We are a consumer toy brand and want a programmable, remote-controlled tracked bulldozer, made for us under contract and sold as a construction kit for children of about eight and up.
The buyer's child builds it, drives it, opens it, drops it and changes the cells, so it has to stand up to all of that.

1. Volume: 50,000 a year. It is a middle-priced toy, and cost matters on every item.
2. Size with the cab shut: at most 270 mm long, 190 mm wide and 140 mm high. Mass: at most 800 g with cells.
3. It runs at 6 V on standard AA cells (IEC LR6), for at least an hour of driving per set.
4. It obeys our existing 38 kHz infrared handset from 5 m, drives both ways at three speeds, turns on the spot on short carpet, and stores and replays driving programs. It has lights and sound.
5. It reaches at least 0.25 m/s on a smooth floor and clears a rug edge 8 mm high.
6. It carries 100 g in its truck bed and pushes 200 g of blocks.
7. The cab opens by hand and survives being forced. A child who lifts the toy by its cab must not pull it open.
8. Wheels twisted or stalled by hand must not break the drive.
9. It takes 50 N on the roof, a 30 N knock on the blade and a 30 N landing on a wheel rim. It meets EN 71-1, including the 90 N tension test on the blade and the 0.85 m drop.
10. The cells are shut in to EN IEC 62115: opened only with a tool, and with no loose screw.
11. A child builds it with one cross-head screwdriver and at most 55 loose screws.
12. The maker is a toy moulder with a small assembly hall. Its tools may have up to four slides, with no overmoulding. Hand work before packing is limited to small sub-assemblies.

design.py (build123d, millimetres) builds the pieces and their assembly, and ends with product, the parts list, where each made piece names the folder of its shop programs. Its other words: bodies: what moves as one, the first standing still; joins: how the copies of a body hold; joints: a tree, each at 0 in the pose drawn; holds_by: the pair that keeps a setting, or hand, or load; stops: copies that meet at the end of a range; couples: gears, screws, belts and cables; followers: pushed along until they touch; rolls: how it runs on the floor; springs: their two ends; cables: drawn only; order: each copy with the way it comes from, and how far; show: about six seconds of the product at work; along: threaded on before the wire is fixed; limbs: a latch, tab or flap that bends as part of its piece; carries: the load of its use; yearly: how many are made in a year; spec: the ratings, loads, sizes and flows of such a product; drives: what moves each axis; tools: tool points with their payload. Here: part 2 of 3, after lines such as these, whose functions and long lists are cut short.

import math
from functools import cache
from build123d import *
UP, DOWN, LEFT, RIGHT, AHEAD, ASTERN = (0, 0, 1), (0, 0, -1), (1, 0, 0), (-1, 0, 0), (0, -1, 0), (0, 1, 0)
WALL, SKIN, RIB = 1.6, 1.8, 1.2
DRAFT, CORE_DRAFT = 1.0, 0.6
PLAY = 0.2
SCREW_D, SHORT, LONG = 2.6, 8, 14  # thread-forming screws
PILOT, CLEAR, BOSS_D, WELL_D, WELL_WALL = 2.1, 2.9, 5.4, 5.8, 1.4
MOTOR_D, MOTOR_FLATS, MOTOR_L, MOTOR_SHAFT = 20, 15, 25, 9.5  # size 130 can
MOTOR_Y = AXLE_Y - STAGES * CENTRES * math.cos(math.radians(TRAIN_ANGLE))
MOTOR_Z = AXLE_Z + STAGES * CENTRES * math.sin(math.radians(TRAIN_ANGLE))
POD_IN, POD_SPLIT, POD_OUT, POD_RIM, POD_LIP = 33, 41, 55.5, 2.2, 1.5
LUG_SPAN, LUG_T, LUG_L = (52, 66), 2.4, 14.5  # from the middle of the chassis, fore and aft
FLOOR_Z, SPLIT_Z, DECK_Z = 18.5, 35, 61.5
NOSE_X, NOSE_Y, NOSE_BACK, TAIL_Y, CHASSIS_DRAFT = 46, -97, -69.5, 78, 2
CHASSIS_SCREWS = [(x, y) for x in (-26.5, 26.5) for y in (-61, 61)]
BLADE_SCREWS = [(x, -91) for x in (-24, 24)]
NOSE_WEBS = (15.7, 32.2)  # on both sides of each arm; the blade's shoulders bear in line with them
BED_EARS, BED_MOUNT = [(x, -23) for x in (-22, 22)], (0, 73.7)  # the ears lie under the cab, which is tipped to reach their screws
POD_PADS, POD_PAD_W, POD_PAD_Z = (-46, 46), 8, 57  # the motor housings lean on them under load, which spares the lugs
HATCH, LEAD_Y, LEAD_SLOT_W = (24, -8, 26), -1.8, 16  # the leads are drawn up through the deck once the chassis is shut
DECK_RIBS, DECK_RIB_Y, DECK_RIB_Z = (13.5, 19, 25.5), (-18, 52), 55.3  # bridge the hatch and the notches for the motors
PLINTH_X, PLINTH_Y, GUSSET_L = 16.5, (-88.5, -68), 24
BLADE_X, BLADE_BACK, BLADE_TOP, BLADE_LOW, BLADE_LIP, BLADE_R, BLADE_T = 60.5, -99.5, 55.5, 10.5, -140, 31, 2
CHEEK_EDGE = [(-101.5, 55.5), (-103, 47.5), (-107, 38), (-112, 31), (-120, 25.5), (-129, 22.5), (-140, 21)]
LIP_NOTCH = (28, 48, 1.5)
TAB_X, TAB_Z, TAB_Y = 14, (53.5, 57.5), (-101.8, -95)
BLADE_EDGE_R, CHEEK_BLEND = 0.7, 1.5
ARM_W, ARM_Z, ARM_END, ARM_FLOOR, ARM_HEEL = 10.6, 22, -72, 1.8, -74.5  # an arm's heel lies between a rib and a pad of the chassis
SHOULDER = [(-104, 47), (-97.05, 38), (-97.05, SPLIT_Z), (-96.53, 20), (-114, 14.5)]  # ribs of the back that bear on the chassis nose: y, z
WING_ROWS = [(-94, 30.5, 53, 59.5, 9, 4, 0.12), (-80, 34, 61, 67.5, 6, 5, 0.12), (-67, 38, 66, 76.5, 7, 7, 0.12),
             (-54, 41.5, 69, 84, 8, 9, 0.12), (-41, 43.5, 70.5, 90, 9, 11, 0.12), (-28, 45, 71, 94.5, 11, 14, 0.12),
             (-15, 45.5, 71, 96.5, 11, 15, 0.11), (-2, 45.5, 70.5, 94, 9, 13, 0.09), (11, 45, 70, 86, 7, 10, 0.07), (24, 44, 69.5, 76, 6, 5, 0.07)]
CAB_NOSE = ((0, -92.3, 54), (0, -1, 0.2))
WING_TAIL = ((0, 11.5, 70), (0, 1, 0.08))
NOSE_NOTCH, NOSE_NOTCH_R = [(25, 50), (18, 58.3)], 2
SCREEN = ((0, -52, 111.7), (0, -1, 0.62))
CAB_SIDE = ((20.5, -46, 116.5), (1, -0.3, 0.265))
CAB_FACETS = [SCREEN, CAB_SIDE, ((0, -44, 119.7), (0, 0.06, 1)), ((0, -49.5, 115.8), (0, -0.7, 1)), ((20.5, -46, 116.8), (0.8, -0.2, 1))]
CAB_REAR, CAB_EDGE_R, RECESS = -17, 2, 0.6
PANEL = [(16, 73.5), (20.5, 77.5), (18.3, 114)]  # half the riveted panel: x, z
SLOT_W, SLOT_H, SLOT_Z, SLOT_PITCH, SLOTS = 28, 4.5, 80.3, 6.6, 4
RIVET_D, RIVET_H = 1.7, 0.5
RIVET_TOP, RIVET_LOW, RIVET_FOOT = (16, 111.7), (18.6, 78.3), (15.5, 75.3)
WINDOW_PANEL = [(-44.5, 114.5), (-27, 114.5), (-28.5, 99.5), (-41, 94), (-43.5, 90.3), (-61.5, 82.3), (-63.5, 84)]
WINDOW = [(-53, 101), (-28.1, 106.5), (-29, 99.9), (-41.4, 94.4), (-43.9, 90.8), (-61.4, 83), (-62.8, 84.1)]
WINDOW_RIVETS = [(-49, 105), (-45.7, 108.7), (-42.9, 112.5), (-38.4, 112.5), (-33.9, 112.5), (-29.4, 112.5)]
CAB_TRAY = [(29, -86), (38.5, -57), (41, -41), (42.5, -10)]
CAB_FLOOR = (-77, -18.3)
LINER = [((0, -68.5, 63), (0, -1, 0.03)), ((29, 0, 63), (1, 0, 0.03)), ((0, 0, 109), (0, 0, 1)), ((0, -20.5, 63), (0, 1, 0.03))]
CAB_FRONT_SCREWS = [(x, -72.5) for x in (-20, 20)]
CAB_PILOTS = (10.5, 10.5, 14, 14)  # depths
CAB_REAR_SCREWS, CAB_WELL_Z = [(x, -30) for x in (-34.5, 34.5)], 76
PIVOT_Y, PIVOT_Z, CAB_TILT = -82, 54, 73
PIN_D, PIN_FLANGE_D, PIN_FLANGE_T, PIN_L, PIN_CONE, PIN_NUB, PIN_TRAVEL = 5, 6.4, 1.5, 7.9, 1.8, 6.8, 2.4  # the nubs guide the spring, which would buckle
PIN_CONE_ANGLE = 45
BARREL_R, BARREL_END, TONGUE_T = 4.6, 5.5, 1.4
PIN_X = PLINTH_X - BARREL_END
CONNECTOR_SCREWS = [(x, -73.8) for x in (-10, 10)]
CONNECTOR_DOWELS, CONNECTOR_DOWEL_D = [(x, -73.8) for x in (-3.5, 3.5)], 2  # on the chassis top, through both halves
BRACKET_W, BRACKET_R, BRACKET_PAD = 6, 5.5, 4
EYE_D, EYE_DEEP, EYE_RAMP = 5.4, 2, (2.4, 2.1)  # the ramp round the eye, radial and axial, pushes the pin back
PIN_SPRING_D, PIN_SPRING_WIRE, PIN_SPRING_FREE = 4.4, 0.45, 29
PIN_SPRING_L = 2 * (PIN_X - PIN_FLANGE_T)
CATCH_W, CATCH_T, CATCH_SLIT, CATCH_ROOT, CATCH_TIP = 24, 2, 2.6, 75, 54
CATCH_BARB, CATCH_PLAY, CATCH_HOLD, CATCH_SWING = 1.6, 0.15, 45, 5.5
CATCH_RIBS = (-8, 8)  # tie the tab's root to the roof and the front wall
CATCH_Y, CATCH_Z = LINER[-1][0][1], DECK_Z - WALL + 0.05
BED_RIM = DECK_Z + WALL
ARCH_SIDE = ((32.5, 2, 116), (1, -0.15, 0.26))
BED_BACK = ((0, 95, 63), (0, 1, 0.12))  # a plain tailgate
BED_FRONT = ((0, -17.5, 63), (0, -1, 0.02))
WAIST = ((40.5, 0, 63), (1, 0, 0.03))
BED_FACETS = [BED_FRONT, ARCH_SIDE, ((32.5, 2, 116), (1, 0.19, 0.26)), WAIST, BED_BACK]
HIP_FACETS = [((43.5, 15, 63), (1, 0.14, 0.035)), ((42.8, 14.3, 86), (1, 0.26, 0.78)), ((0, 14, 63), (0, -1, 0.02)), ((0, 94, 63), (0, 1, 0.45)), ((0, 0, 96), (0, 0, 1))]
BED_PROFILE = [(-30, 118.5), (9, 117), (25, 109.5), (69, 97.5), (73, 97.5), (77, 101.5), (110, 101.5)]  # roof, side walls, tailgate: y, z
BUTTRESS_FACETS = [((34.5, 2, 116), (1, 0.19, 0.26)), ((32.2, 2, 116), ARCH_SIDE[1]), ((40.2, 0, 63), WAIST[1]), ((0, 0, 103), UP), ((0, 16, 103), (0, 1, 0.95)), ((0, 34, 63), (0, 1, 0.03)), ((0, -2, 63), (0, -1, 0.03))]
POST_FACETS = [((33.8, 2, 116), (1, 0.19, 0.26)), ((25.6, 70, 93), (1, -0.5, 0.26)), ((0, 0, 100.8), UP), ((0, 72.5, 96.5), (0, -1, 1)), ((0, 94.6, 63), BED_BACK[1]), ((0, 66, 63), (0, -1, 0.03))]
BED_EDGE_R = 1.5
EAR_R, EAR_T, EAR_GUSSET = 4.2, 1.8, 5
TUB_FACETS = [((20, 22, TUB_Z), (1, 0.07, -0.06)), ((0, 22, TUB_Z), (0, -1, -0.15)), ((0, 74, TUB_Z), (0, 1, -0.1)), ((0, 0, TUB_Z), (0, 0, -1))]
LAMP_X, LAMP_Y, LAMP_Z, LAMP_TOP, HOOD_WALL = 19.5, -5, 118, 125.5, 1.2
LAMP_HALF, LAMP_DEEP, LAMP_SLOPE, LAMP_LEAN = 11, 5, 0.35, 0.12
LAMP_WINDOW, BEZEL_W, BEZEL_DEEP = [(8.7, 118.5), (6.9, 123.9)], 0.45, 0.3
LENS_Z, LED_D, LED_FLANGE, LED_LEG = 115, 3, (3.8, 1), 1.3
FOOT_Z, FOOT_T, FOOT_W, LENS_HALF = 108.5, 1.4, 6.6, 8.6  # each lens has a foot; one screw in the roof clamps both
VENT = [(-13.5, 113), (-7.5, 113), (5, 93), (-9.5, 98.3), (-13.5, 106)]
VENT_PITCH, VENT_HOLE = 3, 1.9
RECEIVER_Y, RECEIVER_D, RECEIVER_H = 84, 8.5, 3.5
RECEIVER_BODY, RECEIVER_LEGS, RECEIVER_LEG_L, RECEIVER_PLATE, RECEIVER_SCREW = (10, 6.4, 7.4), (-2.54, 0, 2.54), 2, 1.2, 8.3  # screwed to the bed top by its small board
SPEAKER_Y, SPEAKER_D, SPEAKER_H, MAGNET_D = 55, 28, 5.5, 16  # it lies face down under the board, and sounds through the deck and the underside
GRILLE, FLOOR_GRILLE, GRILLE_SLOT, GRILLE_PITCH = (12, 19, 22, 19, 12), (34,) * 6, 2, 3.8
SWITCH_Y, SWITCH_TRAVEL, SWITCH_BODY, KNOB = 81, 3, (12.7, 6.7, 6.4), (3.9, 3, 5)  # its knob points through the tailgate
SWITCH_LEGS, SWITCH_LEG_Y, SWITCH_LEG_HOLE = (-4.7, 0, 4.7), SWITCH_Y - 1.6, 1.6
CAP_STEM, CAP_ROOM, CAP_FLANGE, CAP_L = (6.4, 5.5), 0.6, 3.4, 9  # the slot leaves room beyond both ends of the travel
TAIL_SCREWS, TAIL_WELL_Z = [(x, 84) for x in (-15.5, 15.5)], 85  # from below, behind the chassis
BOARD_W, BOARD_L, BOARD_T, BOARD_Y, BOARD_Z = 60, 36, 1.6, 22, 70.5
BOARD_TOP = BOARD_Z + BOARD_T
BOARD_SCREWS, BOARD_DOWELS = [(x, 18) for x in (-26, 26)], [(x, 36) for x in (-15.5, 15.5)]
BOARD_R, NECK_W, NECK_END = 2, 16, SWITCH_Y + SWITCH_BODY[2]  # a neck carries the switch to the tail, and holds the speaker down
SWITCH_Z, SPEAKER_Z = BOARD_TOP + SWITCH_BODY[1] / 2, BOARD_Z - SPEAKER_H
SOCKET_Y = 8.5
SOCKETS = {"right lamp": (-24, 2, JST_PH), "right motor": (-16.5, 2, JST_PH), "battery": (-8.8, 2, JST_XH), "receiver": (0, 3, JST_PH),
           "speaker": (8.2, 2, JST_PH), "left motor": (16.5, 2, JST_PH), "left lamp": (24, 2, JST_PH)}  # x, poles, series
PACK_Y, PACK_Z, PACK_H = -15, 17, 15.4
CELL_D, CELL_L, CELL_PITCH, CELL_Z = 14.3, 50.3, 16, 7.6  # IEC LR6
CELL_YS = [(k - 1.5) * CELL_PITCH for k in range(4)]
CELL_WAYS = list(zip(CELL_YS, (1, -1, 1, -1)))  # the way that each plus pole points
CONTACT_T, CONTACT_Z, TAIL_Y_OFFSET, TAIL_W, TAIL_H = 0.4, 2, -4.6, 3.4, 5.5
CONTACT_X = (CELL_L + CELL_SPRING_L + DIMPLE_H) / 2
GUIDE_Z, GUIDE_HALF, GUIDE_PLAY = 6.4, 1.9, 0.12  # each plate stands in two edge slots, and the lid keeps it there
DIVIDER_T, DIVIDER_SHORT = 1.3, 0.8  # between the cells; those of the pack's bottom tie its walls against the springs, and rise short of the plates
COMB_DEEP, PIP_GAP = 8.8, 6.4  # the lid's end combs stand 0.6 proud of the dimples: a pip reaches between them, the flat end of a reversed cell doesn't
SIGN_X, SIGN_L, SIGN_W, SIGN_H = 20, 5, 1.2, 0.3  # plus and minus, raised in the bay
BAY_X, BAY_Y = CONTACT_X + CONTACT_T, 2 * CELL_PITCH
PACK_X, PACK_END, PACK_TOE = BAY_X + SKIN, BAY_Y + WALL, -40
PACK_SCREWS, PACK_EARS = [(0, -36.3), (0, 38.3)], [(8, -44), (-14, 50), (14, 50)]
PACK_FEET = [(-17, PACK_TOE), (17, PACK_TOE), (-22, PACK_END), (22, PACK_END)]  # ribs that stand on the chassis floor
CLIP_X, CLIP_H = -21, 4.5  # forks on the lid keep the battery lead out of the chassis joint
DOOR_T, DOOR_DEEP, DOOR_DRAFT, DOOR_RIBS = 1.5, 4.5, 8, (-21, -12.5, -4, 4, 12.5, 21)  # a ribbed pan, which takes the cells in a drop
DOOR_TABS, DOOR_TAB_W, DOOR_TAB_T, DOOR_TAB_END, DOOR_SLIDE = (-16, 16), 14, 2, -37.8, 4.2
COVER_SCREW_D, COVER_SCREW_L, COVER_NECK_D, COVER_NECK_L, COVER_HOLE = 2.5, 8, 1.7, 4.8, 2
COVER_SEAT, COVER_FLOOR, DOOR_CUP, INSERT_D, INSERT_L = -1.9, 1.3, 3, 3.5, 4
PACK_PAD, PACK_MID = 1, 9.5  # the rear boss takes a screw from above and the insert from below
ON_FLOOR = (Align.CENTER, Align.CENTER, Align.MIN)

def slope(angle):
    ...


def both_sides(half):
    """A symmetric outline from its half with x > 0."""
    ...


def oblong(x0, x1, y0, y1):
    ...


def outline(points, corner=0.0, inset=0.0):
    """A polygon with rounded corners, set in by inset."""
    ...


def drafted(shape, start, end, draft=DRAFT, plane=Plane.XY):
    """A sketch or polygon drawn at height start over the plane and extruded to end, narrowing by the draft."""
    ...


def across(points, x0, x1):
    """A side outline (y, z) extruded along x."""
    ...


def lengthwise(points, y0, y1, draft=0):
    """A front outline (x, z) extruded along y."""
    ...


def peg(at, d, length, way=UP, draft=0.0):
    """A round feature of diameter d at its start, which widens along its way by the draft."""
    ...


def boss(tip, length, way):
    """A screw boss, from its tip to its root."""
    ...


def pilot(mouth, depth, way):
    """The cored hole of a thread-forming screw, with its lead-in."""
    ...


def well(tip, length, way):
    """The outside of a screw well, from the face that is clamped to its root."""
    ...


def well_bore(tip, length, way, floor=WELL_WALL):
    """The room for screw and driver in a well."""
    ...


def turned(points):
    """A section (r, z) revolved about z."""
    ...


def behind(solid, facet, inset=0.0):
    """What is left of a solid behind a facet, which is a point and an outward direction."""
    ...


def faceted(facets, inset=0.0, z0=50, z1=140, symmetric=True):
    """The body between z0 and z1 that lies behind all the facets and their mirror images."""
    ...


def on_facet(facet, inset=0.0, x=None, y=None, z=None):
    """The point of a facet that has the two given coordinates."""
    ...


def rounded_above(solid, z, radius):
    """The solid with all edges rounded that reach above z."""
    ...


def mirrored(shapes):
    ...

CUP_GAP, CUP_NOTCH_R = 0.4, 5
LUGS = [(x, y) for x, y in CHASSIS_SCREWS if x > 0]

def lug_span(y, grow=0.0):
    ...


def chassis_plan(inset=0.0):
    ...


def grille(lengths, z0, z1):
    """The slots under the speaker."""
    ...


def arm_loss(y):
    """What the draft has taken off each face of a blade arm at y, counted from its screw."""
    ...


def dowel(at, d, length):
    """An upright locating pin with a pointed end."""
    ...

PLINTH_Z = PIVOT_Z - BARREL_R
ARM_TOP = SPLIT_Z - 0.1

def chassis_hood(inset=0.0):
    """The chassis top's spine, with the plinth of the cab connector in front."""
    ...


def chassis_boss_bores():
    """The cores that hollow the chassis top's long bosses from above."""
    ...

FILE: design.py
def deck_openings():
    """The slot for the cab's catch, the hatch for the leads, and the speaker's port."""
    wide, front, rear = HATCH
    catch_slot = outline(oblong(-CATCH_W / 2 - 1, CATCH_W / 2 + 1, CATCH_Y - CATCH_T - CATCH_BARB - 1.2, CATCH_Y + CATCH_PLAY), 0.5)
    return [*(drafted(shape, DECK_Z - 2, DECK_Z + 1, 0) for shape in (catch_slot, outline(oblong(-wide / 2, wide / 2, front, rear), 5))), peg((0, SPEAKER_Y, DECK_Z - 2), max(GRILLE) + 1, 3)]


def deck_bosses():
    """Their tips. The two under the bed's ears stand through its floor and locate it."""
    return [*((x, y, BED_RIM) for x, y in BED_EARS), (*BED_MOUNT, DECK_Z)]


def chassis_notches():
    """Where the lugs and motor cups of the inner housings enter."""
    flared = lambda y: [*((end, SPLIT_Z) for end in lug_span(y, 3 * PLAY)), *((end, SPLIT_Z + LUG_T + PLAY) for end in reversed(lug_span(y, PLAY)))]
    lugs = [across(flared(y), POD_IN - 3, POD_IN + 1) for _, y in LUGS]
    half, top = MOTOR_D / 2 + CUP_GAP + WALL + PLAY, MOTOR_Z + MOTOR_FLATS / 2 + CUP_GAP + WALL + PLAY
    with BuildSketch() as arch:
        Polygon((MOTOR_Y - half - 0.5, SPLIT_Z), (MOTOR_Y + half + 0.5, SPLIT_Z), (MOTOR_Y + half, top), (MOTOR_Y - half, top), align=None)
        fillet(arch.vertices().group_by(Axis.Y)[-1], CUP_NOTCH_R)
    return mirrored([*lugs, across(arch.sketch, POD_IN - 4, POD_IN + 1)])


def make_chassis_top():
    with BuildPart() as part:
        add(chassis_hood())
        add(drafted(chassis_plan(), SPLIT_Z, SPLIT_Z + WALL, 0) & drafted(oblong(-60, 60, -110, NOSE_BACK + 2), SPLIT_Z, DECK_Z, 0))
        add([drafted(oblong(-POD_IN, POD_IN, y - POD_PAD_W / 2, y + POD_PAD_W / 2), SPLIT_Z, POD_PAD_Z, CORE_DRAFT) for y in POD_PADS])
        add(chassis_hood(WALL), mode=Mode.SUBTRACT)
        add(chassis_notches(), mode=Mode.SUBTRACT)
        add(drafted(oblong(-PLINTH_X, PLINTH_X, NOSE_BACK - 1.5, NOSE_BACK - 1.5 + RIB), SPLIT_Z, PLINTH_Z - 1, -CORE_DRAFT))  # the front wall runs on behind the plinth, against twist
        gusset = drafted(oblong(PLINTH_X - WALL, PLINTH_X - WALL + RIB, NOSE_BACK - 1, NOSE_BACK + GUSSET_L), SPLIT_Z + 3, DECK_Z, -CORE_DRAFT) & chassis_hood(WALL / 2)
        add(mirrored([behind(gusset, ((0, NOSE_BACK + 2, SPLIT_Z + 3), (0, 1, -1)))]))  # the plinth's sides run on under the deck
        add(mirrored([drafted(oblong(x, POD_IN, y - 0.6, y + 0.6), SPLIT_Z + LUG_T + PLAY, DECK_Z, -CORE_DRAFT) & chassis_hood(WALL / 2) for x, y in LUGS]))
        front, rear = DECK_RIB_Y
        tapered = across([(front, DECK_Z - 1), (front + 12, DECK_RIB_Z), (rear - 12, DECK_RIB_Z), (rear, DECK_Z - 1)], 0, POD_IN)
        add(mirrored([drafted(oblong(x - 0.7, x + 0.7, front, rear), DECK_RIB_Z, DECK_Z, -CORE_DRAFT) & tapered for x in DECK_RIBS]))
        for x, y in CHASSIS_SCREWS:
            add(boss((x, y, SPLIT_Z + LUG_T), DECK_Z - SPLIT_Z, UP) & chassis_hood(WALL / 2))
            add(pilot((x, y, SPLIT_Z + LUG_T), LONG, UP), mode=Mode.SUBTRACT)
        for x, y in BLADE_SCREWS:
            add(boss((x, y, ARM_Z + ARM_FLOOR), SPLIT_Z - ARM_Z - ARM_FLOOR + 0.5, UP))
            add(pilot((x, y, ARM_Z + ARM_FLOOR), SPLIT_Z - ARM_Z - ARM_FLOOR + 0.3, UP), mode=Mode.SUBTRACT)
            add(drafted(oblong(x - ARM_W / 2, x + ARM_W / 2, ARM_HEEL - 1, ARM_HEEL + 1), SPLIT_Z + 0.5, ARM_TOP - arm_loss(ARM_HEEL) + 0.03, 0))
        add(chassis_boss_bores(), mode=Mode.SUBTRACT)
        for x, y in CONNECTOR_SCREWS:
            add([boss((x, y, PIVOT_Z - TONGUE_T), BARREL_R - 1, DOWN), boss((x, y, PLINTH_Z - 4.5), 4, UP)])
            add(pilot((x, y, PIVOT_Z - TONGUE_T), 6.5, DOWN), mode=Mode.SUBTRACT)
        for x, y in CONNECTOR_DOWELS:
            add([peg((x, y, PIVOT_Z - TONGUE_T - 0.05), CONNECTOR_DOWEL_D + 1, BARREL_R - 1, DOWN, DRAFT), dowel((x, y, PIVOT_Z - TONGUE_T - 0.05), CONNECTOR_DOWEL_D, 2 * TONGUE_T + 1)])
        add([peg((x, y, DECK_Z), BOSS_D - PLAY, z - DECK_Z) for x, y, z in deck_bosses() if z > DECK_Z] + [boss((x, y, z - SHORT), SHORT + DECK_Z - z - 1, UP) for x, y, z in deck_bosses()])
        add([pilot(tip, SHORT, DOWN) for tip in deck_bosses()] + deck_openings(), mode=Mode.SUBTRACT)
    return part.part


# ================================================================ blade
def scoop_profile(inset, ahead):
    """The blade from the side: its floor, curve and back set in by inset, closed in front at ahead."""
    centre_y, centre_z, r = BLADE_BACK - BLADE_R, BLADE_LOW + BLADE_R, BLADE_R - inset
    top = BLADE_TOP + (5 if inset else 0)
    lip = (ahead, BLADE_LOW + inset - 0.15 - 0.4 * bool(inset))
    with BuildSketch() as sketch:
        with BuildLine():
            start = (centre_y + r * math.sin(math.radians(2)), centre_z - r * math.cos(math.radians(2)))
            Line(lip, start)
            RadiusArc(start, (centre_y + r, centre_z), -r)
            if inset:
                Polyline((centre_y + r, centre_z), (centre_y + r, top), (ahead, top), lip)
            else:
                Polyline((centre_y + r, centre_z), (centre_y + r, top), CHEEK_EDGE[0])
                Spline(*CHEEK_EDGE)
                Line(CHEEK_EDGE[-1], lip)
        make_face()
    return sketch.sketch


def blade_plan(x, draft=DRAFT):
    """Half width x at the lip, narrowing rearward."""
    return drafted(both_sides([(x + 5 * slope(draft), BLADE_LIP - 5), (x - 50 * slope(draft), BLADE_LIP + 50)]), 0, 70, 0)


def scoop_room():
    room = (across(scoop_profile(BLADE_T, BLADE_LIP - 2), -70, 70) & blade_plan(BLADE_X - BLADE_T)).solid()
    return room.fillet(CHEEK_BLEND, [e for e in room.edges() if e.bounding_box().size.X < 2 and e.center().Y > BLADE_LIP and e.bounding_box().min.Z < BLADE_TOP])


def arm(x):
    """A channel that passes into the chassis nose, and the room in it."""
    root = min(y for y, _ in SHOULDER)
    more, less = -arm_loss(root), arm_loss(ARM_END)
    body = lengthwise(oblong(x - ARM_W / 2 - more, x + ARM_W / 2 + more, ARM_Z - more, ARM_TOP + more), root, ARM_END, CORE_DRAFT)
    room = lengthwise(oblong(x - ARM_W / 2 + WALL - less, x + ARM_W / 2 - WALL + less, ARM_Z + ARM_FLOOR - less, SPLIT_Z + 2), ARM_END, root, CORE_DRAFT)
    return body, room


def shoulder(x):
    return lengthwise(oblong(x - 0.8, x + 0.8, 0, BLADE_TOP), SHOULDER[-1][0], NOSE_Y + 1, CORE_DRAFT) & across(SHOULDER, -BLADE_X, BLADE_X)


def make_blade():
    with BuildPart() as part:
        add(across(scoop_profile(0, BLADE_LIP), -70, 70) & blade_plan(BLADE_X))
        fillet([e for e in part.edges().filter_by(Axis.X) if abs(e.center().Z - CHEEK_EDGE[-1][1]) < 0.01], 2.5)
        right, *_, left = part.faces().sort_by(Axis.X)
        fillet([*left.edges(), *right.edges()], BLADE_EDGE_R)
        add(scoop_room(), mode=Mode.SUBTRACT)
        inside, outside = (across(scoop_profile(inset, BLADE_LIP), -70, 70) for inset in (1, 0))
        for x, y in BLADE_SCREWS:
            body, room = arm(x)
            add(body - inside)
            add([room - outside, peg((x, y, ARM_Z - 1), CLEAR, ARM_FLOOR + 2)], mode=Mode.SUBTRACT)
        add(mirrored([shoulder(x) - inside for x in NOSE_WEBS]))
        add(lengthwise(outline(oblong(-TAB_X, TAB_X, *TAB_Z), 1), *TAB_Y, DRAFT))
        add(lengthwise(oblong(WALL - TAB_X, TAB_X - WALL, TAB_Z[0] + 1.35, TAB_Z[1] - 1.35), TAB_Y[1], BLADE_BACK, DRAFT), mode=Mode.SUBTRACT)
        x0, x1, deep = LIP_NOTCH
        add(mirrored([drafted([(x0 - 2, BLADE_LIP - 0.5), (x1 + 2, BLADE_LIP - 0.5), (x1, BLADE_LIP + deep), (x0, BLADE_LIP + deep)], 0, 15, 0)]), mode=Mode.SUBTRACT)
    return part.part


# ================================================================ cab
def wing_section(k, inset):
    y, half, rim, top, wide, high, lean = WING_ROWS[k]
    before, after = WING_ROWS[max(k - 1, 0)], WING_ROWS[min(k + 1, len(WING_ROWS) - 1)]
    steep = [math.hypot(1, (after[i] - before[i]) / (after[0] - before[0])) for i in (1, 3)]
    half, top, wide, high = half - inset * steep[0], top - inset * steep[1], wide - inset * 0.7, high - inset * 0.7
    side = lambda z: half - lean * (z - rim)
    foot, knee, corner, crest = (side(rim - 8), rim - 8), (side(top - high), top - high), (side(top), top), (side(top) - wide, top)
    at = lambda p, hand: Vector(hand * p[0], y, p[1])
    edges = [Edge.make_line(at(foot, -1), at(foot, 1)), Edge.make_line(at(foot, 1), at(knee, 1)), Edge.make_bezier(at(knee, 1), at(corner, 1), at(crest, 1)),
             Edge.make_line(at(crest, 1), at(crest, -1)), Edge.make_bezier(at(crest, -1), at(corner, -1), at(knee, -1)), Edge.make_line(at(knee, -1), at(foot, -1))]
    return Wire(edges)


@cache
def wings(inset=0.0):
    """Bonnet and both wings as one flowing body, which reaches below the rim."""
    body = behind(Solid.make_loft([wing_section(k, inset) for k in range(len(WING_ROWS))]), CAB_NOSE, inset)
    if inset:
        return body
    nose = body.faces().filter_by(GeomType.PLANE).sort_by(Axis.Y)[0]
    return body.fillet(CAB_EDGE_R, nose.edges().sort_by(Axis.Z)[1:])


@cache
def below_rim(lift=0.0):
    """All that lies under the cab top's curved rim."""
    with BuildSketch() as sketch:
        with BuildLine():
            rim = Spline(*((row[0], row[2] + lift) for row in WING_ROWS))
            Polyline(rim @ 1, (120, (rim @ 1).Y), (120, 0), (-140, 0), (-140, (rim @ 0).Y), rim @ 0)
        make_face()
    return across(sketch.sketch, -100, 100)


@cache
def cabin(inset=0.0):
    """The faceted cabin, which runs on rearward into the truck bed's arch."""
    body = faceted([*CAB_FACETS, ((0, -75.7, 72), (0, -1, 0.25))], inset, 60) & drafted(oblong(-60, 60, -100, CAB_REAR + 4), 0, 140, 0)
    sharp = [e for e in body.edges() if e.bounding_box().max.Z > 61 and e.bounding_box().min.Y < CAB_REAR]
    return body.solid() if inset else body.solid().fillet(CAB_EDGE_R, sharp)


def over_wings(body):
    """The part of a cabin body that stands over the rim, within the wings' width."""
    return behind(body, ((0, -76, 63.5), (0, 0.4, -1)))


def arch_clearance():
    """The room that the cab leaves for the truck bed."""
    return faceted([BED_FRONT, ARCH_SIDE, WAIST], -0.4, z1=LAMP_TOP)


def nose_notch(front):
    """Clears the cab connector as the cab tips."""
    return lengthwise(outline(both_sides(NOSE_NOTCH), NOSE_NOTCH_R), front, -88)


def cabin_layer(depth):
    """The cabin's skin to that depth and what lies outside it."""
    return drafted(oblong(-60, 60, -100, 0), 60, 130, 0) - faceted([SCREEN, CAB_SIDE], depth)


def screen_rivets():
    (x0, z0), (x1, z1), (x2, z2) = RIVET_TOP, RIVET_LOW, RIVET_FOOT
    sides = [(hand * (x0 + (x1 - x0) * k / 8), z0 + (z1 - z0) * k / 8) for k in range(1, 9) for hand in (-1, 1)]
    return [(x0 * (k / 3 - 1), z0) for k in range(7)] + sides + [(x2 * (k / 2.5 - 1), z2) for k in range(6)]


def rivet(at, way):
    r = (RIVET_D**2 / 4 + RIVET_H**2) / 2 / RIVET_H
    return Plane(at, z_dir=way).offset(RIVET_H - r).location * Solid.make_sphere(r, angle1=0)


def cab_screws():
    """The tips of the cab top's bosses."""
    return [(x, y, BED_RIM) for x, y in CAB_FRONT_SCREWS] + [(x, y, CAB_WELL_Z) for x, y in CAB_REAR_SCREWS]


@cache
def make_cab_top():
    with BuildPart() as part:
        add(behind(wings() + over_wings(cabin()), WING_TAIL))
        for room in (wings(SKIN), cabin(SKIN), below_rim(), arch_clearance(), nose_notch(-100)):
            add(room, mode=Mode.SUBTRACT)
        for tip, depth in zip(cab_screws(), CAB_PILOTS):
            add(boss(tip, 25, UP) & (wings(SKIN / 2) + cabin(SKIN / 2)))
            add(pilot(tip, depth, UP), mode=Mode.SUBTRACT)
        add(lengthwise(outline(both_sides(PANEL), 2.5), -90, -45) & cabin_layer(RECESS), mode=Mode.SUBTRACT)
        add(mirrored([across(outline(WINDOW_PANEL, 0.8), 20, 40) & cabin_layer(RECESS)]), mode=Mode.SUBTRACT)
        for k in range(SLOTS):
            z = SLOT_Z + k * SLOT_PITCH
            add(lengthwise(outline(oblong(-SLOT_W / 2, SLOT_W / 2, z - SLOT_H / 2, z + SLOT_H / 2), 0.8), -90, -45), mode=Mode.SUBTRACT)
        add(across(outline(WINDOW, 0.6), -40, 40), mode=Mode.SUBTRACT)
        add([rivet(on_facet(SCREEN, RECESS, x=x, z=z), SCREEN[1]) for x, z in screen_rivets()])
        add(mirrored([rivet(on_facet(CAB_SIDE, RECESS, y=y, z=z), CAB_SIDE[1]) for y, z in WINDOW_RIVETS]))
    return part.part


def cab_liner(inset=0.0):
    """The cab bottom's hollow middle, which stands behind slots and windows."""
    return faceted([SCREEN, CAB_SIDE], SKIN + 0.6 + inset) & faceted(LINER, inset, DECK_Z)


def cab_tray(inset=0.0):
    """The floor and its two skirts, which lean out to the wings."""
    body = drafted(outline(both_sides(CAB_TRAY), 0, inset), DECK_Z + 12, DECK_Z + inset, 8)
    return body & across([(y + way * 3 * inset, z) for y, way, z in ((CAB_FLOOR[0], -1, 55), (CAB_FLOOR[1], 1, 55), (CAB_FLOOR[1] - 0.4, 1, 80), (CAB_FLOOR[0] + 0.4, -1, 80))], -60, 60)


def below_skirts():
    return below_rim(0.5) + drafted(oblong(-100, 100, -140, 120), 0, BED_RIM, 0)


def catch_slits():
    return mirrored([drafted(oblong(CATCH_W / 2, CATCH_W / 2 + CATCH_SLIT, CATCH_Y - 3.2, CATCH_Y + 0.5), DECK_Z, CATCH_ROOT, CORE_DRAFT)])


def catch():
    """The tab below the cab's floor, with its holding ramp and its lead-in."""
    barb = CATCH_Z - CATCH_BARB / slope(CATCH_HOLD)
    side = [(-CATCH_T + 0.05, DECK_Z), (-CATCH_T + 0.2, CATCH_TIP), (-0.4, CATCH_TIP), (CATCH_BARB, barb - 0.4), (CATCH_BARB, barb), (0, CATCH_Z), (0, DECK_Z)]
    return across([(CATCH_Y + y, z) for y, z in side], -CATCH_W / 2, CATCH_W / 2)


def ear_notches():
    """Clear the truck bed's ears and their screws."""
    half = EAR_R + 0.8
    return [drafted(oblong(x - half, x + half, CATCH_Y - 3, CAB_FLOOR[1] + 1), DECK_Z, BED_RIM + EAR_GUSSET + 0.5, 3) for x, _ in BED_EARS]


def make_cab_bottom():
    with BuildPart() as part:
        add(cab_tray())
        add(cab_tray(WALL), mode=Mode.SUBTRACT)
        add(below_skirts(), mode=Mode.INTERSECT)
        add(drafted(oblong(-CATCH_W / 2 - CATCH_SLIT, CATCH_W / 2 + CATCH_SLIT, CATCH_Y - 1, 0), CATCH_TIP, CATCH_ROOT, 0), mode=Mode.SUBTRACT)
        add(cab_liner())
        add([behind(cab_liner(RIB), LINER[-1], CATCH_T), *catch_slits(), *ear_notches()], mode=Mode.SUBTRACT)
        add(catch())
        for x in CATCH_RIBS:
            rib = drafted(oblong(x - RIB / 2, x + RIB / 2, CAB_FLOOR[0], CATCH_Y), CATCH_ROOT, LINER[2][0][2], -0.5) & cab_liner(RIB / 2)
            add(behind(rib, ((0, CATCH_Y - CATCH_T - 2, CATCH_ROOT), (0, -1, -1))))
        for x, y, z in cab_screws()[2:]:
            add(well((x, y, z), z - DECK_Z - 1, DOWN))
            add(well_bore((x, y, z), z - DECK_Z, DOWN), mode=Mode.SUBTRACT)
        for x, y in CAB_FRONT_SCREWS:  # the brackets lie between ribs
            add([drafted(oblong(x + hand * (BRACKET_W / 2 + 0.1), x + hand * (BRACKET_W / 2 + 0.1 + RIB), y - 3, y + 3), DECK_Z + 0.5, DECK_Z - RIB, 0) for hand in (-1, 1)])
            add(peg((x, y, DECK_Z), CLEAR, WALL), mode=Mode.SUBTRACT)
    return part.part


BRACKET_SCREW = CAB_FRONT_SCREWS[0][1] - PIVOT_Y
BRACKET_TOP = DECK_Z - PIVOT_Z


def make_cab_bracket():
    """x is the pivot. Both faces have the socket, so that one piece serves left and right."""
    under, half, (wide, deep) = BRACKET_TOP - BRACKET_PAD, BRACKET_W / 2, EYE_RAMP
    with BuildPart() as part:
        add(Rot(Y=90) * turned([(0, -half), (BRACKET_R - wide, -half), (BRACKET_R, deep - half), (BRACKET_R, half - deep), (BRACKET_R - wide, half), (0, half)]))
        with BuildSketch(Plane.YZ):
            Polygon((-1, 2.5), (2.5, -1), (4.5, 0), (6.5, under), (BRACKET_SCREW + 4, under), (BRACKET_SCREW + 4, BRACKET_TOP), (4, BRACKET_TOP), (-1, 4), align=None)
        extrude(amount=half, both=True)
        add(mirrored([peg((half, 0, 0), EYE_D, EYE_DEEP, RIGHT, -PIN_CONE_ANGLE)]), mode=Mode.SUBTRACT)
        add(peg((0, BRACKET_SCREW, under), CLEAR, BRACKET_PAD), mode=Mode.SUBTRACT)
    return part.part


def connector_half(way):
    """Half of the barrel that holds pins and spring, and its tongue for the screws; x is the pivot, z = 0 the joint face."""
    tongue_end = CONNECTOR_SCREWS[0][1] - PIVOT_Y + 3.7
    with BuildPart() as part:
        add(peg((-PLINTH_X, 0, 0), 2 * BARREL_R + 0.4, 2 * PLINTH_X, LEFT) & drafted(oblong(-PLINTH_X, PLINTH_X, -10, 10), 0, way * BARREL_R))
        add(drafted(outline(oblong(-15, 15, 0, tongue_end), 1), 0, way * TONGUE_T, 0))
        if way > 0:  # ribs on both sides of each screw
            add([across([(1, 0), (tongue_end - 1, 0), (tongue_end - 1, 2.5), (7, 4.2), (1, 4.2)], x + hand * 2.8, x + hand * (2.8 + RIB)) for x, _ in CONNECTOR_SCREWS for hand in (-1, 1)])
        for half, d in ((PLINTH_X, PIN_D + PLAY), (PIN_X, PIN_SPRING_D + 0.4)):
            add(peg((-half, 0, 0), d, 2 * half, LEFT), mode=Mode.SUBTRACT)
        add(mirrored([peg((PIN_X, 0, 0), PIN_FLANGE_D + PLAY, PIN_FLANGE_T + PIN_TRAVEL, RIGHT)]), mode=Mode.SUBTRACT)
        add([peg((x, y - PIVOT_Y, -BARREL_R), CLEAR, 2 * BARREL_R) for x, y in CONNECTOR_SCREWS], mode=Mode.SUBTRACT)
        add([peg((x, y - PIVOT_Y, -BARREL_R), CONNECTOR_DOWEL_D + 0.15, 2 * BARREL_R) for x, y in CONNECTOR_DOWELS], mode=Mode.SUBTRACT)
    return part.part


def make_connector_top():
    with BuildPart() as part:
        add(connector_half(1))
    return part.part


def make_connector_bottom():
    with BuildPart() as part:
        add(connector_half(-1))
    return part.part


def make_connector_pin():
    with BuildPart() as part:
        Cylinder(PIN_D / 2, PIN_L - PIN_CONE, align=ON_FLOOR)
        add(peg((0, 0, PIN_L - PIN_CONE), PIN_D, PIN_CONE, UP, -PIN_CONE_ANGLE))
        add([peg((0, 0, 0), PIN_FLANGE_D, PIN_FLANGE_T, DOWN), peg((0, 0, -PIN_FLANGE_T), 3.2, PIN_NUB, DOWN, -2)])
    return part.part


def coil(outer, wire, length):
    with BuildPart() as part:
        with BuildSketch():
            Circle(outer / 2)
            Circle(outer / 2 - wire, mode=Mode.SUBTRACT)
        extrude(amount=length)
    return part.part


def make_connector_spring():
    return coil(PIN_SPRING_D, PIN_SPRING_WIRE, PIN_SPRING_L)


# ================================================================ truck bed
@cache
def bed_body(inset=0.0):
    """Arch, sides, hips, buttresses, posts and tailgate, before the tub is sunk in."""
    profile = across(outline([(-30, 40), *BED_PROFILE, (110, 40)], 0, inset), -60, 60)
    upper = (faceted(BED_FACETS, inset, BED_RIM) & profile).solid()
    hips, buttresses, posts = (faceted(facets, inset, BED_RIM) for facets in (HIP_FACETS, BUTTRESS_FACETS, POST_FACETS))
    if not inset:
        upper, hips = rounded_above(upper, BED_RIM + 1, BED_EDGE_R), rounded_above(hips, BED_RIM + 1, BED_EDGE_R)
        buttresses, posts = (rounded_above(body, BED_RIM + 1, BED_EDGE_R / 2) for body in (buttresses, posts))
    return upper + hips + buttresses + posts


def tub(grow=0.0):
    body = faceted(TUB_FACETS, -grow)
    return body.fillet(1.5 + grow, [e for e in body.edges() if e.bounding_box().min.Z < 100])


def lamp_hood(inset=0.0, z0=LAMP_Z - 3):
    """One lamp's hood, about x = y = 0."""
    sides = [((LAMP_HALF, 0, LAMP_Z), (1, 0, LAMP_SLOPE)), ((0, -LAMP_DEEP, LAMP_Z), (0, -1, LAMP_LEAN)), ((0, LAMP_DEEP, LAMP_Z), (0, 1, LAMP_LEAN)), ((0, 0, LAMP_TOP), UP)]
    body = faceted(sides, inset, z0)
    return body if inset else rounded_above(body, z0 + 1, 1.2)


def lamps(shape):
    return [Pos(side * LAMP_X, LAMP_Y) * shape for side in (-1, 1)]


def vent_holes():
    """Diamond mesh: the holes of a staggered grid that lie inside the vent's frame."""
    field = outline(VENT, 0, VENT_HOLE / 2 - 0.2).face()
    grid = [(VENT[0][0] + (i + j % 2 / 2) * VENT_PITCH + 1.3, VENT[0][1] - 1.4 - j * VENT_PITCH * 0.65) for i in range(7) for j in range(10)]
    return [[(y - VENT_HOLE / 2, z), (y, z - VENT_HOLE * 0.65), (y + VENT_HOLE / 2, z), (y, z + VENT_HOLE * 0.65)] for y, z in grid if field.is_inside((y, z, 0))]


def tail_wells():
    return [(x, y, TAIL_WELL_Z) for x, y in TAIL_SCREWS]


def switch_notch(inset=0.0):
    """Open to the rim, so that the bed top comes down over the switch cover."""
    half, top = (CAP_STEM[0] + SWITCH_TRAVEL) / 2 + CAP_ROOM - inset, SWITCH_Z + CAP_STEM[1] / 2 + CAP_ROOM
    return drafted(oblong(-half, half, NECK_END + 2, BED_BACK[0][1] + 2), top, BED_RIM, -3)


def ear(x, y, z0, z1):
    """A round-ended tongue ahead of the bed's front wall."""
    rear = BED_FRONT[0][1] + 1
    return drafted(oblong(x - EAR_R, x + EAR_R, y, rear), z0, z1, 0) + peg((x, y, z0), 2 * EAR_R, z1 - z0)


def lamp_window(front, grow=0.0):
    return lengthwise(outline(both_sides(LAMP_WINDOW), 0.8, -grow), front, 0)


TAILGATE_Z = BED_PROFILE[-1][1]
RECEIVER_Z = TAILGATE_Z - SKIN
LAMP_SCREW_AT, RECEIVER_SCREW_AT = (0, LAMP_Y, FOOT_Z), (RECEIVER_SCREW, RECEIVER_Y, RECEIVER_Z - RECEIVER_BODY[2])


@cache
def bed_room():
    plumb = (tuple(on_facet(ARCH_SIDE, SKIN, y=LAMP_Y, z=LENS_Z - 1)), (*ARCH_SIDE[1][:2], 0.02))
    return bed_body(SKIN) - tub(SKIN) + [hood & faceted([ARCH_SIDE], HOOD_WALL) & faceted([plumb]) for hood in lamps(lamp_hood(HOOD_WALL, LENS_Z - 1))]

@cache
def make_bed_top():
    with BuildPart() as part:
        add(bed_body())
        add([hood & faceted([ARCH_SIDE], 0.3) for hood in lamps(lamp_hood())])
        frame = across(outline(VENT, 1.5, -1.4), 25, 50) - across(outline(VENT, 1.5), 25, 50)
        add(mirrored([frame & faceted([ARCH_SIDE], -RECESS)]))
        add([tub(), bed_room()], mode=Mode.SUBTRACT)
        add(lamps(lamp_window(-8)) + lamps(lamp_window(-8, BEZEL_W) - lamp_hood(BEZEL_DEEP)), mode=Mode.SUBTRACT)
        add(mirrored([across(hole, 28, 50) - faceted([ARCH_SIDE], SKIN + 0.2) for hole in vent_holes()]), mode=Mode.SUBTRACT)
        for tip, depth in [(LAMP_SCREW_AT, SHORT - 0.8), *((tip, RECEIVER_Z - tip[2]) for tip in (RECEIVER_SCREW_AT, *tail_wells()))]:
            add(boss(tip, depth + 1, UP))
            add(pilot(tip, depth, UP), mode=Mode.SUBTRACT)
        for x, y in BED_EARS:
            gusset = [(y - 1, BED_RIM + 1), (BED_FRONT[0][1] + 1, BED_RIM + 1), (BED_FRONT[0][1] + 1, BED_RIM + EAR_GUSSET), (y + 3, BED_RIM + EAR_GUSSET)]
            add([ear(x, y, BED_RIM, BED_RIM + EAR_T), *(across(gusset, x + hand * (EAR_R - RIB), x + hand * EAR_R) & drafted(oblong(x + hand * (EAR_R - RIB), x + hand * EAR_R, y - 2, 0), BED_RIM + 1, BED_RIM + EAR_GUSSET) for hand in (-1, 1))])
            add(peg((x, y, BED_RIM), CLEAR, EAR_T), mode=Mode.SUBTRACT)
        add([peg((0, RECEIVER_Y, TAILGATE_Z), RECEIVER_D + 3 * PLAY, SKIN, DOWN), switch_notch()], mode=Mode.SUBTRACT)
    return part.part


def bed_plan(body, z):
    """The outline of a body at height z, laid on the floor."""
    return Pos(Z=-z) * Sketch([Face((body & drafted(oblong(-60, 60, -40, 110), z, z + 1, 0)).faces().sort_by(Axis.Z)[0].outer_wire())])


def make_bed_bottom():
    inside = bed_plan(bed_body(SKIN), BED_RIM + 2)
    with BuildPart() as part:
        add(drafted(bed_plan(bed_body(), BED_RIM), DECK_Z, BED_RIM, 0))
        add(drafted(Sketch([Face(inside.face().outer_wire().offset_2d(-0.15, Kind.INTERSECTION))]), BED_RIM, BED_RIM + 2, 0))
        add(drafted(Sketch([Face(inside.face().outer_wire().offset_2d(-0.15 - RIB, Kind.INTERSECTION))]), BED_RIM, BED_RIM + 2, 0), mode=Mode.SUBTRACT)
        add([well(tip, TAIL_WELL_Z - BED_RIM + 0.5, DOWN) for tip in tail_wells()])
        add([well_bore(tip, TAIL_WELL_Z - DECK_Z, DOWN) for tip in tail_wells()], mode=Mode.SUBTRACT)
        add([ear(x, y, DECK_Z, BED_RIM) for x, y in BED_EARS])
        add([peg((x, y, DECK_Z), BOSS_D, WALL) for x, y in BED_EARS] + [peg((*BED_MOUNT, DECK_Z), CLEAR, WALL)], mode=Mode.SUBTRACT)
        add([boss((x, y, BOARD_Z), BOARD_Z - BED_RIM, DOWN) for x, y in BOARD_SCREWS])
        add([pilot((x, y, BOARD_Z), BOARD_Z - BED_RIM, DOWN) for x, y in BOARD_SCREWS], mode=Mode.SUBTRACT)
        add([peg((x, y, BOARD_Z), CLEAR + 0.8, BOARD_Z - BED_RIM, DOWN, CORE_DRAFT) + dowel((x, y, BOARD_Z), CLEAR - PLAY, BOARD_T + 1) for x, y in BOARD_DOWELS])
        add(peg((4.3, SOCKET_Y - 3, BOARD_Z), 2, BOARD_Z - BED_RIM, DOWN, 2))  # backs the row of sockets
        half, fork = NECK_W / 2 + 0.1, NECK_END - 3  # a fork takes the push on the switch
        add(drafted(oblong(-half - RIB, half + RIB, fork - RIB / 2, fork + RIB / 2), BOARD_TOP + 1, BED_RIM, -CORE_DRAFT))
        add(drafted(oblong(-half, half, fork - 2, fork + 2), BOARD_Z, BOARD_TOP + 1, -5), mode=Mode.SUBTRACT)
        r = SPEAKER_D / 2 + 0.15
        add(Pos(0, SPEAKER_Y) * turned([(r - 1.4, BED_RIM), (r + RIB, BED_RIM), (r + RIB - 0.1, SPEAKER_Z + 2.6), (r + 0.4, SPEAKER_Z + 2.6), (r + 0.03, SPEAKER_Z + 2), (r, SPEAKER_Z), (r - 1.4, SPEAKER_Z)]))
        sill, back = SWITCH_Z - CAP_STEM[1] / 2 - CAP_ROOM, lambda z: on_facet(BED_BACK, 0.1, x=0, z=z).Y
        add(switch_notch(0.1) & across([(back(sill) - 1.5, BED_RIM), (back(BED_RIM), BED_RIM), (back(sill), sill), (back(sill) - 1.3, sill)], -10, 10))  # closes the notch under the switch cover
        add(grille(GRILLE, DECK_Z - 1, BED_RIM + 1), mode=Mode.SUBTRACT)
        add(drafted(outline(oblong(-LEAD_SLOT_W / 2, LEAD_SLOT_W / 2, BED_FRONT[0][1] - 5, LEAD_Y + 3.5), 2), DECK_Z - 1, BED_RIM + 3, -DRAFT), mode=Mode.SUBTRACT)  # the leads are laid in from the front
    return part.part


def led_flange(grow=0.0):
    """The flat on the cathode's side keys the LED in its lens."""
    d, high = LED_FLANGE
    return peg((0, 0, 0), d + 2 * grow, high + grow) & drafted(oblong(-d, LED_D / 2 + 0.02 + grow, -d, d), 0, 2 * high, 0)


LENS_LEG = [(RIB - LENS_HALF, 0), (-LENS_HALF, FOOT_Z - FOOT_T - LENS_Z)]  # its outer face, from the lens to the foot: x, z


def lens_leg(side):
    """A side outline (x, z) across the width of the lens's leg."""
    return lengthwise(side, -FOOT_W, FOOT_W) & drafted(oblong(-LAMP_X - 1, 0, -FOOT_W / 2, FOOT_W / 2), 0, LENS_LEG[1][1])


def make_roof_lens():
    """The foot points to -x, and ends in half a screw hole."""
    (knee, _), (heel, sole) = LENS_LEG
    with BuildPart() as part:
        add(Pos(Z=-LENS_Z) * lamp_hood(HOOD_WALL + 0.1, LENS_Z))
        add(drafted(oblong(-LENS_HALF, LENS_HALF, -6, 6), 0, 12), mode=Mode.INTERSECT)
        add(lens_leg([*LENS_LEG, (0.1 - LAMP_X, sole), (0.1 - LAMP_X, sole + FOOT_T), (heel - FOOT_T + 0.3, sole + FOOT_T), (knee - RIB, 0)]))
        add([peg((0, 0, 0), LED_D + PLAY, 6, UP, -CORE_DRAFT), peg((-LAMP_X, 0, sole), CLEAR, FOOT_T)], mode=Mode.SUBTRACT)
        add([led_flange(0.06), *mirrored([drafted(outline(oblong(3.1, 6.8, -2.2, 2.2), 1), 0, 6.5, 6)])], mode=Mode.SUBTRACT)
    return part.part


def make_led():
    with BuildPart() as part:
        Cylinder(LED_D / 2, 5.16, align=ON_FLOOR)
        fillet(part.faces().sort_by(Axis.Z)[-1].edges(), 1.45)
        add(led_flange())
        with Locations((0, 0, -4)):
            Box(3, 0.5, 4, align=ON_FLOOR)
    return part.part


def make_receiver():
    with BuildPart() as part:
        Cylinder(RECEIVER_D / 2, SKIN + RECEIVER_H, align=ON_FLOOR)
        fillet(part.faces().sort_by(Axis.Z)[-1].edges(), 1.2)
        with Locations((0, 0, -RECEIVER_BODY[2])):
            Box(*RECEIVER_BODY, align=ON_FLOOR)
        under = -RECEIVER_BODY[2] - RECEIVER_PLATE
        add(drafted(oblong(-RECEIVER_BODY[0] / 2, RECEIVER_SCREW + 3, -RECEIVER_BODY[1] / 2, RECEIVER_BODY[1] / 2), under, -RECEIVER_BODY[2], 0))
        add(peg((RECEIVER_SCREW, 0, under), CLEAR, RECEIVER_PLATE), mode=Mode.SUBTRACT)
        with Locations(*((x, 0, under - RECEIVER_LEG_L) for x in RECEIVER_LEGS)):
            Box(0.5, 0.5, RECEIVER_LEG_L, align=ON_FLOOR)
    return part.part


def make_speaker():
    with BuildPart() as part:
        add(turned([(0, -0.8), (SPEAKER_D / 2 - 1.5, -0.5), (SPEAKER_D / 2 - 1.5, 0), (SPEAKER_D / 2, 0), (SPEAKER_D / 2, -2.2), (MAGNET_D / 2, -3), (MAGNET_D / 2, -SPEAKER_H), (0, -SPEAKER_H)]))
    return part.part


def make_switch():
    with BuildPart() as part:
        Box(*SWITCH_BODY, align=ON_FLOOR)
        with Locations((0, 0, SWITCH_BODY[2] - 3)):
            Box(KNOB[0] + SWITCH_TRAVEL + 2.2, KNOB[1] + 2.1, 2.05, align=ON_FLOOR, mode=Mode.SUBTRACT)
        with Locations((0, 0, SWITCH_BODY[2] - 3)):
            Box(KNOB[0] + SWITCH_TRAVEL, KNOB[1] + 0.1, 3, align=ON_FLOOR, mode=Mode.SUBTRACT)
    return part.part


def make_switch_knob():
    with BuildPart() as part:
        with Locations((0, 0, SWITCH_BODY[2] - 3)):
            Box(KNOB[0], KNOB[1], KNOB[2] + 3, align=ON_FLOOR)
            Box(KNOB[0] + 2, KNOB[1] + 2, 2, align=ON_FLOOR)
    return part.part


def make_switch_cover():
    stem, socket = oblong(-CAP_STEM[0] / 2, CAP_STEM[0] / 2, -CAP_STEM[1] / 2, CAP_STEM[1] / 2), [(size + 0.3) / 2 for size in KNOB]
    with BuildPart() as part:
        add([drafted(outline(stem, 0.6), CAP_FLANGE, CAP_L, CORE_DRAFT), drafted(outline(stem, 0.6), CAP_FLANGE, 0, CORE_DRAFT)])
        fillet(part.faces().sort_by(Axis.Z)[-1].edges(), 0.5)
        add(drafted(outline(oblong(-7.5, 7.5, -4, 4), 1), CAP_FLANGE, CAP_FLANGE - RIB, 0))
        add(drafted(oblong(-socket[0], socket[0], -socket[1], socket[1]), 0, CAP_L - WALL, CORE_DRAFT), mode=Mode.SUBTRACT)
    return part.part


def board_holes():
    return [(x, y - BOARD_Y) for x, y in BOARD_SCREWS + BOARD_DOWELS]


def board_outline():
    return both_sides([(BOARD_W / 2, -BOARD_L / 2), (BOARD_W / 2, BOARD_L / 2), (NECK_W / 2, BOARD_L / 2), (NECK_W / 2, NECK_END - BOARD_Y)])


def make_main_board():
    with BuildPart() as part:
        with BuildSketch():
            add(outline(board_outline(), BOARD_R))
            with Locations(*board_holes()):
                Circle(CLEAR / 2, mode=Mode.SUBTRACT)
            with Locations(*((x, SWITCH_LEG_Y - BOARD_Y) for x in SWITCH_LEGS)):
                Circle(SWITCH_LEG_HOLE / 2, mode=Mode.SUBTRACT)
        extrude(amount=BOARD_T)
    return part.part


def socket(name):
    """A top-entry header, with its key slot."""
    _, poles, (pitch, ends, deep, high, _) = SOCKETS[name]
    wide = pitch * poles + ends
    with BuildPart() as part:
        Box(wide, deep, high, align=ON_FLOOR)
        with Locations((0, 0, 1.5)):
            Box(wide - 1, deep - 1.2, high, align=ON_FLOOR, mode=Mode.SUBTRACT)
        with Locations((0, -deep / 2, 2)):
            Box(wide - 3.8, 1.5, high, align=ON_FLOOR, mode=Mode.SUBTRACT)
    return part.part


def plug(name):
    """A crimp housing, with its key."""
    _, poles, (pitch, ends, deep, high, mated) = SOCKETS[name]
    wide = pitch * poles + ends
    with BuildPart() as part:
        with Locations((0, 0, 1.5)):
            Box(wide - 0.98, deep - 1.18, high - 1.5, align=ON_FLOOR)
        with Locations((0, 0.35 - deep / 2, 2.5)):
            Box(wide - 4, 0.6, high - 2.5, align=ON_FLOOR)
        with Locations((0, 0, high)):
            Box(wide - 0.1, deep - 0.1, mated - high, align=ON_FLOOR)
    return part.part


def make_socket():
    return socket("speaker")


def make_receiver_socket():
    return socket("receiver")


def make_battery_socket():
    return socket("battery")


def make_plug():
    return plug("speaker")


def make_receiver_plug():
    return plug("receiver")


def make_battery_plug():
    return plug("battery")


# ================================================================ battery pack for four IEC LR6 cells (z = 0 is the face that the cover shuts on)
def door_notches():
    return [drafted(oblong(x - DOOR_TAB_W / 2 - PLAY, x + DOOR_TAB_W / 2 + PLAY, -PACK_END - 0.3, -BAY_Y + 0.5), -DOOR_T, DOOR_TAB_T + PLAY, 0) for x in DOOR_TABS]


def cell_bay():
    grow = (PACK_H - CONTACT_Z) * slope(CORE_DRAFT)
    return drafted(oblong(-BAY_X - grow, BAY_X + grow, -BAY_Y - grow, BAY_Y + grow), PACK_H, CONTACT_Z, CORE_DRAFT) + drafted(oblong(-CONTACT_X - 0.05, CONTACT_X + 0.05, -BAY_Y, BAY_Y), -DOOR_T, CONTACT_Z, 0)


def toe_chamber():
    return drafted(outline(oblong(-PACK_X + WALL, PACK_X - WALL, PACK_TOE + WALL, -PACK_END), 0.5), PACK_H, 0, CORE_DRAFT)


def guide_foot():
    return drafted(oblong(CONTACT_X - GUIDE_PLAY - 1, BAY_X + 0.5, -GUIDE_HALF, GUIDE_HALF), 0, CONTACT_Z, 0)


def contact_guides():
    """T-shaped ribs between and beside the plates; x is the wall's side."""
    head = CONTACT_X - GUIDE_PLAY
    tee = [(BAY_X + 0.5, DIVIDER_T / 2), (head, DIVIDER_T / 2), (head, GUIDE_HALF), (head - 1, GUIDE_HALF)]
    guide = drafted([*tee, *((x, -y) for x, y in reversed(tee))], CONTACT_Z, GUIDE_Z, 0.5) + guide_foot()
    room = drafted(oblong(-PACK_X, PACK_X, -BAY_Y - 0.5, BAY_Y + 0.5), 0, PACK_H, 0)
    return [Rot(Z=turn) * Pos(Y=k * CELL_PITCH) * guide & room for turn, places in ((0, (-2, 0, 2)), (180, (-2, -1, 1, 2))) for k in places]


def wall_ties():
    """Dividers that tie the two contact walls together. Each rises into a guide at one end, and stands on a foot under a link contact at the other."""
    half, end = DIVIDER_T / 2, CONTACT_X - DIVIDER_SHORT
    tie = drafted(oblong(-end, end, -half, half), CONTACT_Z, GUIDE_Z, 0.5) + drafted(oblong(-BAY_X, BAY_X, -half, half), 0, CONTACT_Z, 0)
    tie += [Rot(Z=turn) * guide_foot() for turn in (0, 180)]
    return [Pos(Y=k * CELL_PITCH) * tie for k in (-1, 0, 1)]


def make_battery_bottom():
    (_, front), (_, rear) = PACK_SCREWS
    with BuildPart() as part:
        add(drafted(outline(oblong(-PACK_X, PACK_X, PACK_TOE, PACK_END), 1.5), PACK_H, -DOOR_T, CORE_DRAFT))
        add([cell_bay(), toe_chamber(), drafted(oblong(-40, 40, -BAY_Y - 1, 50), -DOOR_T, 0, 0), *door_notches()], mode=Mode.SUBTRACT)
        add(drafted(oblong(-2.9, 2.9, PACK_TOE + 1, -BAY_Y - 1), 0, PACK_H, CORE_DRAFT))
        add(contact_guides())
        add(wall_ties())
        for x, y in PACK_FEET:
            way = math.copysign(1, y)
            add(drafted(oblong(x - 0.8, x + 0.8, *sorted((y - way, y + 2.5 * way))), PACK_H, FLOOR_Z + WALL - PACK_Z + 0.02, CORE_DRAFT))
        add([peg((0, rear, PACK_H), 2 * INSERT_D + 0.3, PACK_H - DOOR_CUP, DOWN, -CORE_DRAFT), drafted(oblong(-1, 1, BAY_Y + 1, rear), PACK_H, DOOR_CUP, CORE_DRAFT)])
        add([pilot((0, front, PACK_H), PACK_H - 1, DOWN), pilot((0, rear, PACK_H), PACK_H - PACK_MID, DOWN), peg((0, rear, DOOR_CUP), INSERT_D, INSERT_L + 1)], mode=Mode.SUBTRACT)
    return part.part


def tail_places():
    """The solder tails of the minus and the plus terminal."""
    return [(-CONTACT_X - CONTACT_T / 2, y + TAIL_Y_OFFSET) for y in (CELL_YS[0], CELL_YS[-1])]


def make_battery_top():
    """z = 0 is its underside."""
    inner = CONTACT_X - 0.05
    with BuildPart() as part:
        with BuildSketch():
            add(outline(oblong(-PACK_X, PACK_X, PACK_TOE, PACK_END), 1.5))
            (front_x, front), *_, (rear_x, rear) = PACK_EARS
            add([outline(oblong(front_x - 8, front_x + 8, front - 4, 0), 3), outline(oblong(-rear_x - 8, rear_x + 8, 0, rear + 4), 3)])
            with Locations(*PACK_EARS, *PACK_SCREWS):
                Circle(CLEAR / 2, mode=Mode.SUBTRACT)
            with Locations(*((x + 0.3, y) for x, y in tail_places())):
                Rectangle(1.6, TAIL_W + 0.6, mode=Mode.SUBTRACT)
        extrude(amount=WALL)
        add([peg((x, y, WALL), WELL_D, PACK_PAD) - peg((x, y, WALL), CLEAR, PACK_PAD) for x, y in PACK_SCREWS])
        axis = CELL_Z - PACK_H
        for x in (-14, 14):  # cradles
            comb = drafted(oblong(x - RIB / 2, x + RIB / 2, -BAY_Y + 0.1, BAY_Y - 0.1), 0, -5, CORE_DRAFT)
            add(comb - [peg((-40, y, axis + 0.4), CELL_D + 0.7, 80, LEFT) for y in CELL_YS])
        comb = drafted(oblong(inner - RIB, inner, -BAY_Y + 0.1, BAY_Y - 0.1), 0, -COMB_DEEP, CORE_DRAFT)
        comb = behind(comb, ((inner - 0.5, 0, -COMB_DEEP), (1, 0, -0.6)))  # leads in over the plates
        arch = lambda y: [(y - PIP_GAP / 2 - 0.05, -COMB_DEEP), (y - PIP_GAP / 2, axis + 2), (y - 1.5, axis + 3.6), (y + 1.5, axis + 3.6), (y + PIP_GAP / 2, axis + 2), (y + PIP_GAP / 2 + 0.05, -COMB_DEEP)]
        add(mirrored([comb - [across(arch(y), 0, PACK_X) for y in CELL_YS]]))
        for y, hand in ((-CELL_PITCH, -1), (0, 1), (CELL_PITCH, -1)):  # dividers, which also part the contacts
            add(drafted(oblong(-hand * (inner - 0.6), hand * (BAY_X + 0.05), y - DIVIDER_T / 2, y + DIVIDER_T / 2), 0, -COMB_DEEP, CORE_DRAFT))
        for y, way in CELL_WAYS:
            bars = [(-way * SIGN_X, SIGN_W, SIGN_L), (way * SIGN_X, SIGN_W, SIGN_L), (way * SIGN_X, SIGN_L, SIGN_W)]
            add([drafted(oblong(x - wide / 2, x + wide / 2, y - long / 2, y + long / 2), 0, -SIGN_H, 0) for x, wide, long in bars])
        add([drafted(oblong(CLIP_X - 1.5, CLIP_X + 1.5, *sorted((y + hand * 0.5, y + hand * 1.8))), WALL, WALL + CLIP_H) for _, y in tail_places() for hand in (-1, 1)])
    return part.part


def door_pan(inset=0.0):
    """The cover's body with the nose for its screw, or with inset the room in them."""
    rear = PACK_SCREWS[1][1]
    with BuildSketch() as plan:
        add(outline(oblong(-PACK_X + PLAY, PACK_X - PLAY, -BAY_Y - 0.8, PACK_END), 3.5, inset))
        if inset:
            add(outline(oblong(-2.8, 2.8, 0, rear - WELL_D / 2 - RIB), 1))
        else:
            with Locations((0, rear - 4)):
                SlotCenterToCenter(8, 10.4, rotation=90)
    return drafted(plan.sketch, 0, -DOOR_DEEP + DOOR_T * bool(inset), DOOR_DRAFT)


def door_tube():
    """The room that the captive screw's thread backs into."""
    return peg((*PACK_SCREWS[1], COVER_SEAT + COVER_FLOOR), COVER_SCREW_D + 0.6, DOOR_CUP - COVER_SEAT - COVER_FLOOR, UP, DRAFT)


def make_battery_cover():
    screw, top = PACK_SCREWS[1], DOOR_TAB_T + 0.05
    with BuildPart() as part:
        add(door_pan())
        add(door_pan(WALL), mode=Mode.SUBTRACT)
        add([drafted(oblong(x - RIB / 2, x + RIB / 2, -BAY_Y - 1, PACK_END), 0, 1 - DOOR_DEEP, -DRAFT) & door_pan(WALL / 2) for x in DOOR_RIBS])
        add(peg((*screw, DOOR_CUP), WELL_D, DOOR_CUP, DOWN, DRAFT))
        add([door_tube(), peg((*screw, COVER_SEAT), COVER_HOLE, COVER_FLOOR), peg((*screw, COVER_SEAT), WELL_D, DOOR_DEEP, DOWN, CORE_DRAFT)], mode=Mode.SUBTRACT)
        tab = [(-BAY_Y + 0.8, 0), (-BAY_Y + 0.7, 0.8), (-BAY_Y - 1.3, top), (DOOR_TAB_END, top), (DOOR_TAB_END, 0.45), (DOOR_TAB_END + 0.8, 0.05), (-BAY_Y - 0.8, 0.05), (-BAY_Y - 0.8, 0)]
        add([across(tab, x - DOOR_TAB_W / 2, x + DOOR_TAB_W / 2) for x in DOOR_TABS])
    return part.part


CONTACT_H = PACK_H - CONTACT_Z - 0.1
CONTACT_GAP = 1.6


def link_contact_outline():
    half = CELL_PITCH - CONTACT_GAP / 2
    return oblong(-half, half, 0, CONTACT_H)


def end_contact_outline():
    half, a, b, top = (CELL_PITCH - CONTACT_GAP) / 2, TAIL_Y_OFFSET - TAIL_W / 2, TAIL_Y_OFFSET + TAIL_W / 2, CONTACT_H + TAIL_H
    return [(-half, 0), (half, 0), (half, CONTACT_H), (b, CONTACT_H), (b, top), (a, top), (a, CONTACT_H), (-half, CONTACT_H)]
